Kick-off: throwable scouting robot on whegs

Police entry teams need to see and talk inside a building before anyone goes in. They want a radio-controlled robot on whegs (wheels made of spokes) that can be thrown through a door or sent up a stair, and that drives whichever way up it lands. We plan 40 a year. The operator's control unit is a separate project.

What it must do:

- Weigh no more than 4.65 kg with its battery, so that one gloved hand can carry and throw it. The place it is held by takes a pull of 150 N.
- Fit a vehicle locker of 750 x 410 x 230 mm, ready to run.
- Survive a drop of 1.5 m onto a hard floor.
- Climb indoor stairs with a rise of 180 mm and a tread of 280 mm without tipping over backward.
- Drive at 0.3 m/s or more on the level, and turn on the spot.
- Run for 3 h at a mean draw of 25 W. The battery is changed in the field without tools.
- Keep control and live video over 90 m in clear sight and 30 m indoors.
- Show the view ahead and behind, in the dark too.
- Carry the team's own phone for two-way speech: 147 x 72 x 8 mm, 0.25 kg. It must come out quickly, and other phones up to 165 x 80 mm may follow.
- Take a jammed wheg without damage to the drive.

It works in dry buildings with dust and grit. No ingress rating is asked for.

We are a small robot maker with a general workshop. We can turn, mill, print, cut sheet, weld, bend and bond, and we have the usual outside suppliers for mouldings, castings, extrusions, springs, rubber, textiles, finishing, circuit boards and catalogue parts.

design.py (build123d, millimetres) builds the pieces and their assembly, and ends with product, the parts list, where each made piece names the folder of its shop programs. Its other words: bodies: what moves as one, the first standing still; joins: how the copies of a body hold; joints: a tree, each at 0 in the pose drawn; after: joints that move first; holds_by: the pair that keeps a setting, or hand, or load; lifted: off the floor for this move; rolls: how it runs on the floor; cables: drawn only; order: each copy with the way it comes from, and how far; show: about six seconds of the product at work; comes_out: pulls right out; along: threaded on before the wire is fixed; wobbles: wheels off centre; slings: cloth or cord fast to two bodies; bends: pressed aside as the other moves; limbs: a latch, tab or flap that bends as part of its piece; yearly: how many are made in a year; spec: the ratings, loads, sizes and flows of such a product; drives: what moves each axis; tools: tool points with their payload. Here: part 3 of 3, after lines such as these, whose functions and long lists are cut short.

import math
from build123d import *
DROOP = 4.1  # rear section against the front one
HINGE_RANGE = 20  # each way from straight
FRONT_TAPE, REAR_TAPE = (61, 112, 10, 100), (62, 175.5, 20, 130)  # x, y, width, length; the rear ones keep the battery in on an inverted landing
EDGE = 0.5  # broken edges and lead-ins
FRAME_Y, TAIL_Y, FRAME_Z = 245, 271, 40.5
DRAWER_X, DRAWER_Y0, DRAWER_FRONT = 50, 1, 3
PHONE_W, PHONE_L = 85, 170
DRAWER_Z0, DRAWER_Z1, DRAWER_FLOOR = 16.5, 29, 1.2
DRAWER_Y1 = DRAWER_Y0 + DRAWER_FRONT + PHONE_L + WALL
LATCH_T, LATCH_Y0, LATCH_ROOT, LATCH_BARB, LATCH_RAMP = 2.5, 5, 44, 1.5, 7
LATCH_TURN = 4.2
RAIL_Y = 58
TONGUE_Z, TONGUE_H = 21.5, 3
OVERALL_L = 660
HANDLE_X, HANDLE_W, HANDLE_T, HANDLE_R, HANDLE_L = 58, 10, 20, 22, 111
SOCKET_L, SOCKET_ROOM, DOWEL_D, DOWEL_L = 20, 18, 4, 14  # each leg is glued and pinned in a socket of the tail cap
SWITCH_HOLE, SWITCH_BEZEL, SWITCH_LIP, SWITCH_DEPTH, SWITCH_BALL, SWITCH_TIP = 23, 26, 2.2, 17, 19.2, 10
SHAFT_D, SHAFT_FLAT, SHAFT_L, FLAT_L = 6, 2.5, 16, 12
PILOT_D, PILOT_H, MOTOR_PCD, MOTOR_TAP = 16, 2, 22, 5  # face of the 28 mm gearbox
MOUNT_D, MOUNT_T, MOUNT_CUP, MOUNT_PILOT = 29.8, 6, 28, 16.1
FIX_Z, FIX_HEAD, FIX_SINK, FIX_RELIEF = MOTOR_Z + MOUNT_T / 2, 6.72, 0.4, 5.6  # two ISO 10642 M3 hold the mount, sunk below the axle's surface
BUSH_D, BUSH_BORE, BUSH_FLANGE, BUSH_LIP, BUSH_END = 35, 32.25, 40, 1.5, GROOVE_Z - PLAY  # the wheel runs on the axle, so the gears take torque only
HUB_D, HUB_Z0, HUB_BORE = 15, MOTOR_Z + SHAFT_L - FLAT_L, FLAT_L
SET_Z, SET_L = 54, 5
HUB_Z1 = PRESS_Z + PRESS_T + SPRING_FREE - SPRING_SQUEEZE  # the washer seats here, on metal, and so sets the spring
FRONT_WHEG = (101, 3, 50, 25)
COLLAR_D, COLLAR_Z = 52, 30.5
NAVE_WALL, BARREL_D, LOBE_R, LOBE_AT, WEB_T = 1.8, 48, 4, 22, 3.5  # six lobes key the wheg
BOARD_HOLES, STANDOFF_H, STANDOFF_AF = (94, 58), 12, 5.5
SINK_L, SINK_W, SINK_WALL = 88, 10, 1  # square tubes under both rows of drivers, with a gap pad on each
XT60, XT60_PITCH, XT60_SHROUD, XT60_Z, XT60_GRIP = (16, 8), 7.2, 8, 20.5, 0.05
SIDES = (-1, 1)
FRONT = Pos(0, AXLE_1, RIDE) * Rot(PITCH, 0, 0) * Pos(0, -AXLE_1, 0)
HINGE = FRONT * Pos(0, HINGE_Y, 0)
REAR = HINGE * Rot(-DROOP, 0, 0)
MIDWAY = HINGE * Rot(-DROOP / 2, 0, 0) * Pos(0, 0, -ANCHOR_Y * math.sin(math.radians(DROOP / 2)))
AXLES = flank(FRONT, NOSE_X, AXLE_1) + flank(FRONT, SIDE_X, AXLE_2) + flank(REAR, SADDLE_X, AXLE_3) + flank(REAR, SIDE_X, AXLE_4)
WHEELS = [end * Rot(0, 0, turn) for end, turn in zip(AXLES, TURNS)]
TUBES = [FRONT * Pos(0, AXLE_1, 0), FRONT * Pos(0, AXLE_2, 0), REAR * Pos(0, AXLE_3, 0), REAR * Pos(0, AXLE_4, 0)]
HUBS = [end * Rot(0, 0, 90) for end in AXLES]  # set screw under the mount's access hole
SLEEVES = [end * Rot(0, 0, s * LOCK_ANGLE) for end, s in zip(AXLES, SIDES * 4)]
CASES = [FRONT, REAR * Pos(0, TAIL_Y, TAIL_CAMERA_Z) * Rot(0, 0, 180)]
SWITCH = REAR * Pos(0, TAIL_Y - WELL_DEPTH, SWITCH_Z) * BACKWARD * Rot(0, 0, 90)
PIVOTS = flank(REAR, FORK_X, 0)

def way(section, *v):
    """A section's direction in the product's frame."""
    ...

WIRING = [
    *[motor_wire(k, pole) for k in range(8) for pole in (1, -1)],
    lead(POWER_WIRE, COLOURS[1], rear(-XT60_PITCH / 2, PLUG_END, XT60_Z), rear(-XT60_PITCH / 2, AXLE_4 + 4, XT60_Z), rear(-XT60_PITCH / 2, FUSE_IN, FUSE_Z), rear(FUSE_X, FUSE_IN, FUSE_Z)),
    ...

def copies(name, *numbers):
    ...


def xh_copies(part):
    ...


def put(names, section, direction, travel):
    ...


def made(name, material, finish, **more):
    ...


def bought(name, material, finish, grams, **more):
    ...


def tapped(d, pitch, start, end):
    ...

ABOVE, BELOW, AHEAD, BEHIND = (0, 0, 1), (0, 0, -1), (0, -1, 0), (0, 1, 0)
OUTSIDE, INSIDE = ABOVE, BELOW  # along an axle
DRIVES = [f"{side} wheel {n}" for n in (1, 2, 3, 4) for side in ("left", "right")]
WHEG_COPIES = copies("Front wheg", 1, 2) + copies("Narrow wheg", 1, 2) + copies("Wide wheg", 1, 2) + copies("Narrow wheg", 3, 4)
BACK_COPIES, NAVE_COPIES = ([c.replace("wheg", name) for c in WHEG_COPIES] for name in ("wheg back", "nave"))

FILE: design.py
AXLE_COPIES = ["Front axle-1", "Long axle-1", "Middle axle-1", "Long axle-2"]
SECTIONS = ["Front"] * 4 + ["Rear"] * 4
FIXED = ("Motor mount", "Gearbox", "Motor", "Axle sleeve", "Circlip")
CLUTCH = ("Friction disc", "Pressure plate", "Disc spring", "Wheel washer", "Wheel screw")
TURNING = ("Motor shaft", "Wheel hub", "Set screw", *CLUTCH, "Wheel bush", "Hub cap")
GEAR_MOTOR = "planetary gear motor 28 mm with long can, steel gears 139:1, 24 V, 55 rpm, 1.1 N m at 0.5 A, 6 N m momentary, with thermal cut-out"
CAMERA_UNIT = "nano colour low-light camera 14 x 14 x 16, 150 degree M8 lens, 5 V 0.6 W"
LAMP_UNIT = "infrared LED lamp module 850 nm with its own driver, 24 V 1.5 W"
SWITCH_UNIT = "round rocker switch, hole 23, on-off, 16 A 28 V DC"
BATTERY_UNIT = "lithium-ion battery pack 6S1P 18650, 22.2 V 3.5 Ah, with 15 A protection board, thermistor and XT60 connector"
FUSE_UNIT = "in-line mini blade fuse holder with 15 A fuse"
BLACK, GLOSS, FOAM = "#1c1c1b plastic", "#222221 plastic", "#151515 foam"


def motor_steps(k):
    """The motor has its lead and plug on; it goes into the axle lead first, and comes out again once its wheel is off."""
    n, end = k + 1, AXLES[k]
    return [
        {"group": f"motor {n}", "steps": [
            {"put": [f"Motor mount-{n}"]},
            put([f"Gearbox-{n}", f"Motor-{n}", f"Motor shaft-{n}"], end, INSIDE, 25),
            put(copies("Motor screw", *range(4 * k + 1, 4 * k + 5)), end, OUTSIDE, 25),
            put(f"Wheel hub-{n}", end, OUTSIDE, 20),
            put(f"Set screw-{n}", HUBS[k], (1, 0, 0), 20)]},
        put(f"@motor {n}", end, OUTSIDE, 105),
        *[put(f"Mount screw-{2 * k + m}", end, (s, 0, 0), 10) for m, s in ((1, 1), (2, -1))]]


def axle_steps(k):
    return [{"group": f"axle {k + 1}", "steps": [{"put": [AXLE_COPIES[k]]}, put(f"Wire liner-{k + 1}", TUBES[k], BEHIND, 35), *motor_steps(2 * k), *motor_steps(2 * k + 1)]},
            put(f"@axle {k + 1}", TUBES[k], ABOVE, 60)]


def wheel_steps(k):
    n, end, two = k + 1, AXLES[k], (2 * k + 1, 2 * k + 2)
    return [
        {"group": f"sleeve {n}", "steps": [{"put": [f"Axle sleeve-{n}"]}, put(copies("Sleeve insert", *two), SLEEVES[k], (1, 0, 0), 10)]},
        put(f"@sleeve {n}", end, OUTSIDE, 75),
        put(copies("Lock screw", *two), SLEEVES[k], (1, 0, 0), 12),
        {"group": f"wheel {n}", "steps": [
            {"put": [NAVE_COPIES[k]]},
            put(f"Wheel bush-{n}", end, OUTSIDE, 50),
            {"group": f"wheg {n}", "steps": [{"put": [BACK_COPIES[k]]}, put(WHEG_COPIES[k], end, OUTSIDE, 10)]},
            put(f"@wheg {n}", end, OUTSIDE, 35)]},
        put(f"@wheel {n}", end, OUTSIDE, 45),
        *[put(f"{name}-{n}", end, OUTSIDE, 20) for name in ("Circlip", *CLUTCH, "Hub cap")]]


def camera_steps(k):
    n, case = k + 1, CASES[k]
    return {"group": f"camera {n}", "steps": [
        {"put": [f"Camera case-{n}"]},
        put([f"Camera-{n}", f"Camera lens-{n}"], case, BEHIND, 20),
        put([f"Infrared lamp-{n}", f"Lamp lens-{n}"], case, BEHIND, 20),
        put(f"Camera lid-{n}", case, BEHIND, 10),
        put(copies("Lid screw", 2 * k + 1, 2 * k + 2), case, BEHIND, 10)]}


def flank_steps(*names):
    return [put(f"{name}-{n}", FRONT, (s, 0, 0), 110) for name in names for n, s in zip((1, 2), SIDES)]


def joined(kind, first, *others):
    return [[first, other, kind] for other in others]


product = {
    "name": "Symmetrical throwable stair-climbing robot with eight whegs",
    "yearly": 40,
    "pieces": {
        **{k: v for name in ("Front bottom layer", "Front middle layer", "Front top layer", "Rear bottom layer", "Rear middle layer", "Rear top layer", "Front extension", "Rear extension",
                             "Hinge extension", "Front cover pad", "Rear cover pad", "Conduit anchor", "Bumper", "Phone liner") for k, v in made(name, "foam", FOAM).items()},
        **{k: v for name in ("Nose cap", "Nose cheek", "Front side cover", "Rear side cover", "Hinge side cover", "Saddle", "Saddle cheek") for k, v in made(name, "PA12", GLOSS).items()},
        **{k: v for name in ("Front cover", "Rear cover", "Rear belly") for k, v in made(name, "PC", GLOSS).items()},
        **{k: v for name in ("Front nave", "Narrow nave", "Wide nave", "Hub cap", "Axle sleeve", "Wire liner", "Tail cap", "Front belly", "Front band", "Rear band",
                             "Strap pin", "Drawer", "Drawer guide", "Camera case", "Camera lid") for k, v in made(name, "PA12", BLACK).items()},
        **{name + half: made(name, "TPU", BLACK)[name] for name in ("Front wheg", "Narrow wheg", "Wide wheg") for half in ("", " back")},
        **made("Tail handle", "TPU", BLACK),
        **{k: v for name in ("Front axle", "Middle axle", "Long axle") for k, v in made(name, "aluminium 7075-T6", "black anodised aluminium").items()},
        **{f"{section} strap bar": made("Strap bar", "aluminium 7075-T6", "black anodised aluminium")["Strap bar"] for section in ("Front", "Rear")},
        **made("Top strap", "fabric", "black fabric"),
        **made("Bottom strap", "fabric", "black fabric"),
        **made("Conduit", "rubber CR", "black rubber"),
        **made("Hinge lip", "rubber CR", "#1c1c1b rubber"),
        **made("Motor mount", "aluminium 6061-T6", "aluminium", threads=[tapped(3, 0.5, (s * MOUNT_D / 2, 0, FIX_Z), (s * MOUNT_PILOT / 2, 0, FIX_Z)) for s in SIDES]),
        **made("Wheel hub", "aluminium 6061-T6", "grey anodised aluminium", threads=[tapped(5, 0.8, (0, 0, HUB_Z1), (0, 0, HUB_Z0 + HUB_BORE)), tapped(4, 0.7, (HUB_D / 2, 0, SET_Z), (SHAFT_D / 2, 0, SET_Z))]),
        **made("Friction disc", "phenolic laminate", "brown plastic"),
        **made("Pressure plate", "stainless steel 304", "stainless steel"),
        **made("Wheel bush", "PA6", "black plastic"),
        **made("Heat bar", "aluminium 6063-T6", "aluminium"),
        **made("Heat plate", "aluminium 5052-H32", "black anodised aluminium"),
        **made("Control board", "FR4", "green"),
        "Gearbox": bought(GEAR_MOTOR, "steel and zinc", "steel", 85.8, threads=[tapped(3, 0.5, at.position, at.position - Vector(0, 0, MOTOR_TAP)) for at in PolarLocations(MOTOR_PCD / 2, 4, 45)]),
        "Motor": bought(GEAR_MOTOR, "zinc steel", "grey zinc steel", 105),
        "Motor shaft": bought(GEAR_MOTOR, "steel C45", "steel", 5.3),
        "Circlip": bought("shaft circlip DIN 471 32 x 1.5, groove 30.3 x 1.6", "spring steel", "blackened spring steel", 3.467),
        "Disc spring": bought("disc spring 25 x 12.2 x 0.7 of series C, 1.6 high when free, 575 N as fitted at 1", "spring steel 51CrV4", "phosphated, dark grey", 2.05),
        "Pivot screw": bought("shoulder screw 6 x 16, M5, ISO 7379, 12.9", "alloy steel 12.9", "blackened steel", 7.3, threads=[{"male": True, "d": 5, "pitch": 0.8, "from": [0, 0, -2.4], "to": [0, 0, -9.5]}]),
        "Pivot nut": {"bought": "ISO7040 M5"},
        "Handle pin": {"bought": f"ISO2338 {DOWEL_D}x{DOWEL_L}"},
        "Gap pad": bought(f"thermal gap pad {SINK_L} x {SINK_W}, 2.5 squeezed to 2, 3 W/mK, insulating, self-adhesive", "silicone", "grey rubber", 5),
        # Motor, mount, set, lock, wheel, plate and board screws go in with removable thread locker, and the mounts with thermal paste.
        "Motor screw": {"bought": "ISO4762 M3x10"},
        "Mount screw": {"bought": "ISO10642 M3x6"},
        "Set screw": {"bought": "ISO4026 M4x5"},
        "Lock screw": {"bought": "ISO4026 M3x6", "finish": "stainless steel"},

        "Sleeve insert": {"bought": "INSERT M3x4"},
        "Wheel screw": {"bought": "ISO7380 M5x8"},
        "Wheel washer": bought("large or penny washer ISO7093 M5, 15 x 1, zinc steel", "mild steel", "zinc steel", 1.21),
        "Plate screw": {"bought": "ISO7380 M3x8", "finish": "blackened steel"},
        "Plate insert": {"bought": "INSERT M3x5"},
        "Standoff screw": {"bought": "ISO7380 M3x6", "finish": "blackened steel"},
        "Board screw": {"bought": "ISO7380 M3x6"},
        "Lid screw": {"bought": "TAPPING 2.2x6.5"},
        "Standoff": bought("hexagon standoff M3 x 12, female-female, 5.5 across flats, brass", "brass", "brass", 1.9, threads=[tapped(3, 0.5, (0, 0, 0), (0, 0, STANDOFF_H))]),
        **{f"{section} {half} tape": bought(f"self-adhesive hook-and-loop tape {width} x {length}", "nylon fabric", "black fabric", width * length / 2000)
           for section, (_, _, width, length) in (("Front", FRONT_TAPE), ("Rear", REAR_TAPE)) for half in ("hook", "loop")},
        "Camera": bought(CAMERA_UNIT, "ABS", "black plastic", 3),
        "Camera lens": bought(CAMERA_UNIT, "glass", "#4d5a52 glass", 1),
        "Infrared lamp": bought(LAMP_UNIT, "aluminium", "black anodised aluminium", 9),
        "Lamp lens": bought(LAMP_UNIT, "glass", "#4d5a52 glass", 1),
        "Status lamp": {"bought": "LED 5", "finish": "white plastic"},
        "Video transmitter": bought("video transmitter 5.8 GHz, 24 V 1.5 W, on thermal tape", "aluminium", "aluminium", 9),
        "Receiver": bought("radio control receiver 2.4 GHz with telemetry, 5 V logic, 5 V 0.3 W", "ABS", "blue plastic", 4),
        "Video antenna": bought("self-adhesive film antenna 5.8 GHz", "polyimide", "orange plastic", 1),
        "Control antenna": bought("self-adhesive film antenna 2.4 GHz", "polyimide", "orange plastic", 1),
        "Two-pin socket": bought("JST XH connector, 2 poles, 3 A", "PA6", "white plastic", 0.3),
        "Two-pin plug": bought("JST XH connector, 2 poles, 3 A", "PA6", "white plastic", 0.2),
        "Three-pin socket": bought("JST XH connector, 3 poles, 3 A", "PA6", "white plastic", 0.4),
        "Three-pin plug": bought("JST XH connector, 3 poles, 3 A", "PA6", "white plastic", 0.3),
        "Four-pin socket": bought("JST XH connector, 4 poles, 3 A", "PA6", "white plastic", 0.5),
        "Four-pin plug": bought("JST XH connector, 4 poles, 3 A", "PA6", "white plastic", 0.4),
        "Five-pin socket": bought("JST XH connector, 5 poles, 3 A", "PA6", "white plastic", 0.6),
        "Five-pin plug": bought("JST XH connector, 5 poles, 3 A", "PA6", "white plastic", 0.5),
        "Six-pin socket": bought("JST XH connector, 6 poles, 3 A", "PA6", "white plastic", 0.7),
        "Six-pin plug": bought("JST XH connector, 6 poles, 3 A", "PA6", "white plastic", 0.6),
        "Power socket": bought("XT30 connector, 15 A", "PA6", "yellow plastic", 1),
        "Power plug": bought("XT30 connector, 15 A", "PA6", "yellow plastic", 1),
        "Battery": bought(BATTERY_UNIT, "lithium-ion cells", "blue plastic", 315),
        "Battery plug": bought("XT60 plug, 30 A", "PA6", "yellow plastic", 4),
        "Fuse holder": bought(FUSE_UNIT, "PA6", "black plastic", 8),
        "Fuse": bought(FUSE_UNIT, "PA6", "blue plastic", 1),
        "Main switch": bought(SWITCH_UNIT, "PA6", "black plastic", 6),
        "Switch rocker": bought(SWITCH_UNIT, "PC", "black plastic", 2.5)},
    "bodies": {
        "front": [],
        "rear": [
            *[f"{name}-1" for name in ("Rear bottom layer", "Rear middle layer", "Rear top layer", "Rear belly", "Rear cover", "Rear cover pad", "Tail cap", "Tail handle", "Battery", "Battery plug", "Fuse holder", "Fuse", "Main switch")],
            *[c for name in ("Rear extension", "Hinge extension", "Rear side cover", "Hinge side cover", "Saddle", "Saddle cheek", "Rear band", "Rear strap bar", "Rear hook tape", "Rear loop tape",
                             "Pivot screw", "Pivot nut", "Handle pin") for c in copies(name, 1, 2)],
            *[c for name in ("Wire liner", "Bumper", "Hinge lip", "Lid screw") for c in copies(name, 3, 4)],
            *[f"{name}-2" for name in ("Conduit anchor", "Camera case", "Camera lid", "Camera", "Camera lens", "Infrared lamp", "Lamp lens")],
            *AXLE_COPIES[2:], *[c for name in FIXED for c in copies(name, 5, 6, 7, 8)], *copies("Strap pin", *range(7, 13)),
            *copies("Motor screw", *range(17, 33)), *[c for name in ("Sleeve insert", "Lock screw", "Mount screw") for c in copies(name, *range(9, 17))]],
        **{drive: [WHEG_COPIES[k], BACK_COPIES[k], NAVE_COPIES[k], *[f"{name}-{k + 1}" for name in TURNING]] for k, drive in enumerate(DRIVES)},
        "drawer": ["Drawer-1", "Phone liner-1"],
        "rocker": ["Switch rocker-1"]},
    # Loaded seats (axles, bushes, strap bars, straps and pins) take toughened epoxy; foam, TPU and the bands on their bars an elastic polyurethane glue.
    "joins": [
        *[join for s, cheek in (("Front", "Nose cheek"), ("Rear", "Saddle cheek")) for join in (
            *joined("glue", f"{s} bottom layer-1", f"{s} belly-1", f"{s} middle layer-1", f"{s} strap bar-2"),
            *joined("glue", f"{s} top layer-1", f"{s} middle layer-1", f"{s} strap bar-1"),
            *joined("glue", f"{s} cover-1", f"{s} cover pad-1"),
            *[[f"{s} strap bar-{n}", f"{s} band-{n}", "glue"] for n in (1, 2)],
            *[join for n in (1, 2) for join in joined("glue", f"{cheek}-{n}", f"{s} middle layer-1", f"{s} extension-{n}", *copies(f"{s} strap bar", 1, 2), *(AXLE_COPIES[:2] if s == "Front" else AXLE_COPIES[2:]))])],
        *[[f"{s} side cover-{n}", f"{s} extension-{n}", "glue"] for s in ("Front", "Rear", "Hinge") for n in (1, 2)],
        *[[f"Saddle cheek-{n}", f"Hinge extension-{n}", "glue"] for n in (1, 2)],
        *joined("glue", "Front middle layer-1", "Drawer guide-1", "Video antenna-1", "Control antenna-1", "Conduit anchor-1"),
        *joined("glue", "Rear middle layer-1", "Tail cap-1", "Fuse holder-1", "Conduit anchor-2"),
        *joined("glue", "Tail cap-1", "Rear top layer-1", "Rear bottom layer-1", "Tail handle-1", *copies("Handle pin", 1, 2)), ["Drawer guide-1", "Front top layer-1", "glue"],
        ["Saddle-1", "Rear top layer-1", "glue"], ["Saddle-2", "Rear bottom layer-1", "glue"], ["Phone liner-1", "Drawer-1", "glue"],
        *joined("glue", "Conduit anchor-1", *copies("Conduit", 1, 2)),
        *[[f"Wire liner-{n}", tube, "glue"] for n, tube in enumerate(AXLE_COPIES, 1)],
        *[[f"Bumper-{n}", f"{layer} layer-1", "glue"] for n, layer in enumerate(("Front top", "Front bottom", "Rear top", "Rear bottom"), 1)],
        *[[f"Hinge lip-{n}", f"Bumper-{n}", "glue"] for n in (1, 2, 3, 4)],
        *[[f"Strap pin-{k + 1}", f"{('Front', 'Rear')[k // 6]} strap bar-{k // 3 % 2 + 1}", "glue"] for k in range(12)],
        *[join for s in ("Front", "Rear") for n in (1, 2) for join in ([f"{s} hook tape-{n}", f"{s} top layer-1", "glue"], [f"{s} loop tape-{n}", f"{s} cover-1", "glue"])],
        *[[f"{side} strap-{k}", f"{s} {piece}-{n}", "glue"] for n, side in ((1, "Top"), (2, "Bottom")) for s in ("Front", "Rear") for piece in ("strap bar", "band") for k in (1, 2, 3)],
        *joined("glue", "Nose cap-1", "Front bottom layer-1", "Front middle layer-1", "Front top layer-1", "Camera case-1", *copies("Nose cheek", 1, 2), *copies("Status lamp", 1, 2, 3)),
        ["Tail cap-1", "Camera case-2", "glue"], ["Main switch-1", "Tail cap-1", "snap"],
        ["Battery plug-1", "Battery-1", "press"],  # a two-pole plug, held by its sprung contacts and pulled by hand
        *joined("press", "Front belly-1", *copies("Plate insert", 1, 2, 3, 4)),
        *[[f"{lens}-{n}", f"{module}-{n}", "glue"] for lens, module in (("Camera lens", "Camera"), ("Lamp lens", "Infrared lamp")) for n in (1, 2)],
        *joined("glue", "Heat plate-1", "Video transmitter-1", "Receiver-1", *copies("Heat bar", 1, 2)), *[[f"Gap pad-{n}", f"Heat bar-{n}", "glue"] for n in (1, 2)],
        *joined("solder", "Control board-1", "Power socket-1", *xh_copies("socket")),
        *[join for k in range(8) for join in (
            *joined("press", f"Axle sleeve-{k + 1}", *copies("Sleeve insert", 2 * k + 1, 2 * k + 2)),
            [WHEG_COPIES[k], BACK_COPIES[k], "weld"], *joined("glue", NAVE_COPIES[k], WHEG_COPIES[k], BACK_COPIES[k], f"Wheel bush-{k + 1}"),
            [f"Circlip-{k + 1}", f"Motor mount-{k + 1}", "snap"], [f"Hub cap-{k + 1}", NAVE_COPIES[k], "snap"])]],
    "joints": [
        # The hinge has no drive, and nobody lifts the robot for it: a stair or a throw takes one section off the floor
        {"name": "body hinge", "type": "hinge", "on": "front", "moves": "rear", "at": list(HINGE.position), "axis": [1, 0, 0], "range": [DROOP - HINGE_RANGE, DROOP + HINGE_RANGE], "holds_by": "load", "lifted": True},
        *[{"name": drive, "type": "hinge", "on": SECTIONS[k].lower(), "moves": drive, "at": list((AXLES[k] * Pos(0, 0, (COLLAR_Z + BUSH_END) / 2)).position), "axis": [1, 0, 0]} for k, drive in enumerate(DRIVES)],
        {"name": "drawer", "type": "slide", "on": "front", "moves": "drawer", "at": list((FRONT * Pos(0, RAIL_Y, TONGUE_Z)).position), "axis": way(FRONT, *AHEAD), "range": [0, PHONE_L],
         "comes_out": True, "after": {"left latch": LATCH_TURN, "right latch": LATCH_TURN}, "holds_by": ["left latch", "Drawer guide-1"]},  # the right latch holds too
        {"name": "main switch", "type": "hinge", "on": "rear", "moves": "rocker", "at": list(SWITCH.position), "axis": way(SWITCH, -1, 0, 0), "range": [0, 2 * SWITCH_TIP], "holds_by": ["Switch rocker-1", "Main switch-1"]}],
    # A latch bends along its length rather than at its root: squeezed to the tray, its barb moves 1.7 and needs 1.2
    "limbs": [{"name": f"{side} latch", "of": "Drawer-1", "box": [[min(s * 46, s * 54), LATCH_Y0 - EDGE, DRAWER_Z0 - 1], [max(s * 46, s * 54), LATCH_ROOT, DRAWER_Z1 + 1]],
               "at": list((FRONT * Pos(s * (DRAWER_X - LATCH_T / 2), LATCH_ROOT, TONGUE_Z)).position), "axis": way(FRONT, 0, 0, -s), "range": [0, LATCH_TURN]} for side, s in zip(("left", "right"), SIDES)],
    "slings": [[c, "front", "rear"] for name in ("Top strap", "Bottom strap") for c in copies(name, 1, 2, 3)],
    "bends": [*[[f"{name}-{n}", f"{name}-{n + 2}"] for name in ("Bumper", "Hinge lip") for n in (1, 2)], *[[f"Conduit-{n}", "Conduit anchor-2"] for n in (1, 2)],
              *[[f"Hinge lip-{n + own}", c] for own, other, strip, cover, cheek in ((0, 2, "Rear band", "Hinge side cover", "Saddle cheek"), (2, 0, "Front band", "Front side cover", "Nose cheek"))
                for n in (1, 2) for c in (f"Bumper-{n + other}", f"{strip}-{n}", *copies(cover, 1, 2), *copies(cheek, 1, 2))]],
    # 2.6 N m an ampere above 0.07 A: 0.5 A gives the rated torque, and the drivers' limit of 1.15 A the peak; 22.2 V gives 50 rpm without load.
    "drives": [{"joint": drive, "by": [f"Gearbox-{k + 1}", f"Motor shaft-{k + 1}"], "rated": 1.1, "peak": 2.8, "speed": 300, "brake": False} for k, drive in enumerate(DRIVES)],
    "tools": [{"on": "Drawer-1", "at": list((FRONT * Pos(0, PHONE_L / 2, TONGUE_Z)).position), "payload_kg": 0.25}],
    "rolls": {"along": [0, -1, 0], "wheels": [list(wheel) for wheel in zip(DRIVES, WHEG_COPIES, BACK_COPIES)], "wobbles": True},  # the whegs are centred, but the robot bobs from foot to foot
    # Rails: 22.2 V, 4.3 A rated and 9.5 A at most: battery, XT60, 15 A fuse, main switch, left conduit, XT30, board. The switch cuts all drives; the board stops them on signal loss or a flat battery.
    #        22.2 V, 0.21 A: behind a 0.5 A resettable fuse on the board, for the infrared lamps and the video transmitter.
    #        5 V, 0.35 A: current-limited converter on the board, for the controller, receiver, cameras and status lamps.
    # Motors: one DRV8871 each (3.6 A, limited to 1.15 A), a two-pin plug and a red and a black wire; the rear four through the left conduit. The driver brakes a motor by shorting it;
    #        a jammed motor opens its own thermal cut-out.
    # Cameras: three-core cables and four-pin plugs to the video switch. Infrared lamps: 0.07 A each, two-core cables, three-pin plugs, one MOSFET. The rear ones run through the right conduit.
    # Video transmitter (0.07 A, six-pin plug) and receiver (0.06 A, four-pin plug): four wires each, and a plug-on coaxial lead to each antenna. Status lamps: 5 mA each, four wires, one five-pin plug.
    # Every lead is finished on the bench, and its plug passes the wire ways and conduits. Leads are 100 longer than drawn, with the slack in the bay, so that the board comes out below
    "cables": WIRING,
    "order": [
        {"put": ["Front belly-1"]},
        put(copies("Plate insert", 1, 2, 3, 4), FRONT, ABOVE, 10),
        put("Front bottom layer-1", FRONT, ABOVE, 10),
        put("Front middle layer-1", FRONT, ABOVE, 20),
        {"group": "electronics", "steps": [
            {"put": ["Heat plate-1"]},
            put(copies("Standoff", 1, 2, 3, 4), FRONT, ABOVE, 10),
            put(copies("Standoff screw", 1, 2, 3, 4), FRONT, BELOW, 12),
            put(["Video transmitter-1", "Receiver-1", *copies("Heat bar", 1, 2)], FRONT, ABOVE, 20),
            put(copies("Gap pad", 1, 2), FRONT, ABOVE, 10),
            {"group": "board", "steps": [
                {"put": ["Control board-1"]},
                put(["Power socket-1", *xh_copies("socket")], FRONT, ABOVE, 10)]},
            put("@board", FRONT, ABOVE, 15),
            put(copies("Board screw", 1, 2, 3, 4), FRONT, ABOVE, 20)]},
        put("@electronics", FRONT, BELOW, 30),
        put(copies("Plate screw", 1, 2, 3, 4), FRONT, BELOW, 12),
        put(["Video antenna-1", "Control antenna-1"], FRONT, ABOVE, 25),
        {"group": "conduits", "steps": [{"put": ["Conduit anchor-1"]}, *[put(f"Conduit-{n}", MIDWAY, BEHIND, 20) for n in (1, 2)], put("Conduit anchor-2", MIDWAY, BEHIND, 25)]},
        put("@conduits", FRONT, ABOVE, 40),
        {"group": "rear base", "steps": [{"put": ["Rear belly-1"]}, put("Rear bottom layer-1", REAR, ABOVE, 10), put("Rear middle layer-1", REAR, ABOVE, 10)]},
        put("@rear base", REAR, BELOW, 60),
        *[step for k in range(4) for step in axle_steps(k)],
        put(["Fuse holder-1", "Fuse-1"], REAR, ABOVE, 20),
        put(["Power plug-1", *xh_copies("plug")], FRONT, ABOVE, 40),
        put("Drawer guide-1", FRONT, ABOVE, 10),
        put("Front top layer-1", FRONT, ABOVE, 25),
        put("Rear top layer-1", REAR, ABOVE, 25),
        *[put(f"{s} strap bar-{n}", section, face, 10) for s, section in (("Front", FRONT), ("Rear", REAR)) for n, face in ((1, ABOVE), (2, BELOW))],
        *[step for n, pivot in enumerate(PIVOTS, 1) for step in (
            {"group": f"cheeks {n}", "steps": [
                {"put": [f"Saddle cheek-{n}"]}, put(f"Nose cheek-{n}", FRONT, AHEAD, 20), put(f"Pivot screw-{n}", pivot, OUTSIDE, 30), put(f"Pivot nut-{n}", pivot, INSIDE, 12)]},
            put(f"@cheeks {n}", pivot, OUTSIDE, 125))],
        *flank_steps("Front extension", "Rear extension", "Hinge extension", "Front side cover", "Rear side cover", "Hinge side cover"),
        camera_steps(0),
        {"group": "nose", "steps": [{"put": ["Nose cap-1"]}, put("@camera 1", FRONT, BEHIND, 40), put(copies("Status lamp", 1, 2, 3), FRONT, BEHIND, 40)]},
        put("@nose", FRONT, AHEAD, 45),
        camera_steps(1),
        {"group": "tail", "steps": [
            {"put": ["Tail cap-1"]}, put("@camera 2", REAR, AHEAD, 30), put(["Main switch-1", "Switch rocker-1"], REAR, BEHIND, 35),
            put("Tail handle-1", REAR, BEHIND, 25), *flank_steps("Handle pin")]},
        put("@tail", REAR, BEHIND, 35),
        *[step for n, face, side in ((1, ABOVE, "Top"), (2, BELOW, "Bottom")) for step in (
            put(f"Bumper-{n}", FRONT, face, 45), put(f"Bumper-{n + 2}", REAR, face, 45),
            put(copies(f"{side} strap", 1, 2, 3), MIDWAY, face, 20),
            put(f"Hinge lip-{n}", FRONT, face, 10), put(f"Hinge lip-{n + 2}", REAR, face, 10),
            put(f"Front band-{n}", FRONT, face, 10), put(f"Rear band-{n}", REAR, face, 10),
            put(copies("Strap pin", *range(3 * n - 2, 3 * n + 1)), FRONT, face, 12), put(copies("Strap pin", *range(3 * n + 4, 3 * n + 7)), REAR, face, 12),
            put(f"Saddle-{n}", REAR, face, 50))],
        *[step for k in (0, 1, 4, 5, 2, 3, 6, 7) for step in wheel_steps(k)],
        put("Battery-1", REAR, ABOVE, 55),
        {"put": ["Battery plug-1"], "path": [way(REAR, 0, XT60_SHROUD + 2, 0), way(REAR, 0, 0, 40)]},
        *[step for s, section in (("Front", FRONT), ("Rear", REAR)) for step in (
            put(copies(f"{s} hook tape", 1, 2), section, ABOVE, 10),
            {"group": f"{s} cover", "steps": [{"put": [f"{s} cover-1"]}, put([f"{s} cover pad-1", *copies(f"{s} loop tape", 1, 2)], section, BELOW, 10)]},
            put(f"@{s} cover", section, ABOVE, 20))],
        {"group": "drawer", "steps": [{"put": ["Drawer-1"]}, put("Phone liner-1", FRONT, ABOVE, 15)]},
        put("@drawer", FRONT, AHEAD, DRAWER_Y1 + 5)],
    "show": [
        {"move": {"main switch": 2 * SWITCH_TIP}, "seconds": 0.3},
        {"move": {"roll": 640}, "seconds": 2.2, "steady": True},
        {"move": {"body hinge": DROOP + HINGE_RANGE - 2}, "seconds": 0.6},
        {"move": {"body hinge": DROOP - HINGE_RANGE + 2}, "seconds": 0.9},
        {"move": {"body hinge": 0}, "seconds": 0.5},
        {"move": {"roll": 0}, "seconds": 2.2, "steady": True}],
    # Loads: a drop of 1.5 m on four whegs, whose spokes fold through 40 mm: 430 N in the mean, twice that at the peak, and half of it sideways in a slanting landing;
    #        a throw by the handle; a knock on its tip; the torque at which a clutch slips; the hinge against its straps.
    "spec": {"grams": 4650, "size": [368, OVERALL_L, None], "volts": 22.2, "watts": 25, "run_hours": 3,
             "loads": [{"on": "Front nave-1", "newtons": 860, "way": way(FRONT, *ABOVE), "at": list((AXLES[0] * Pos(0, BARREL_D / 2, FRONT_WHEG[2] + FRONT_WHEG[3] / 2)).position)},
                       *[{"on": "Front wheg-1", "newtons": newtons, "way": way(WHEELS[0], *push), "at": list((WHEELS[0] * Pos(FRONT_WHEG[0], 0, FRONT_WHEG[2] + FRONT_WHEG[3] / 2)).position)}
                         for newtons, push in ((430, (-1, 0, 0)), (215, INSIDE))],
                       *[{"on": "Tail handle-1", "newtons": 150, "way": way(REAR, *pull), "at": list((REAR * Pos(0, TAIL_Y + HANDLE_L - HANDLE_W / 2, 0)).position)} for pull in (BEHIND, ABOVE)],
                       {"joint": DRIVES[0], "newton_metres": 3.5}, {"joint": "body hinge", "newton_metres": 75}]},
}
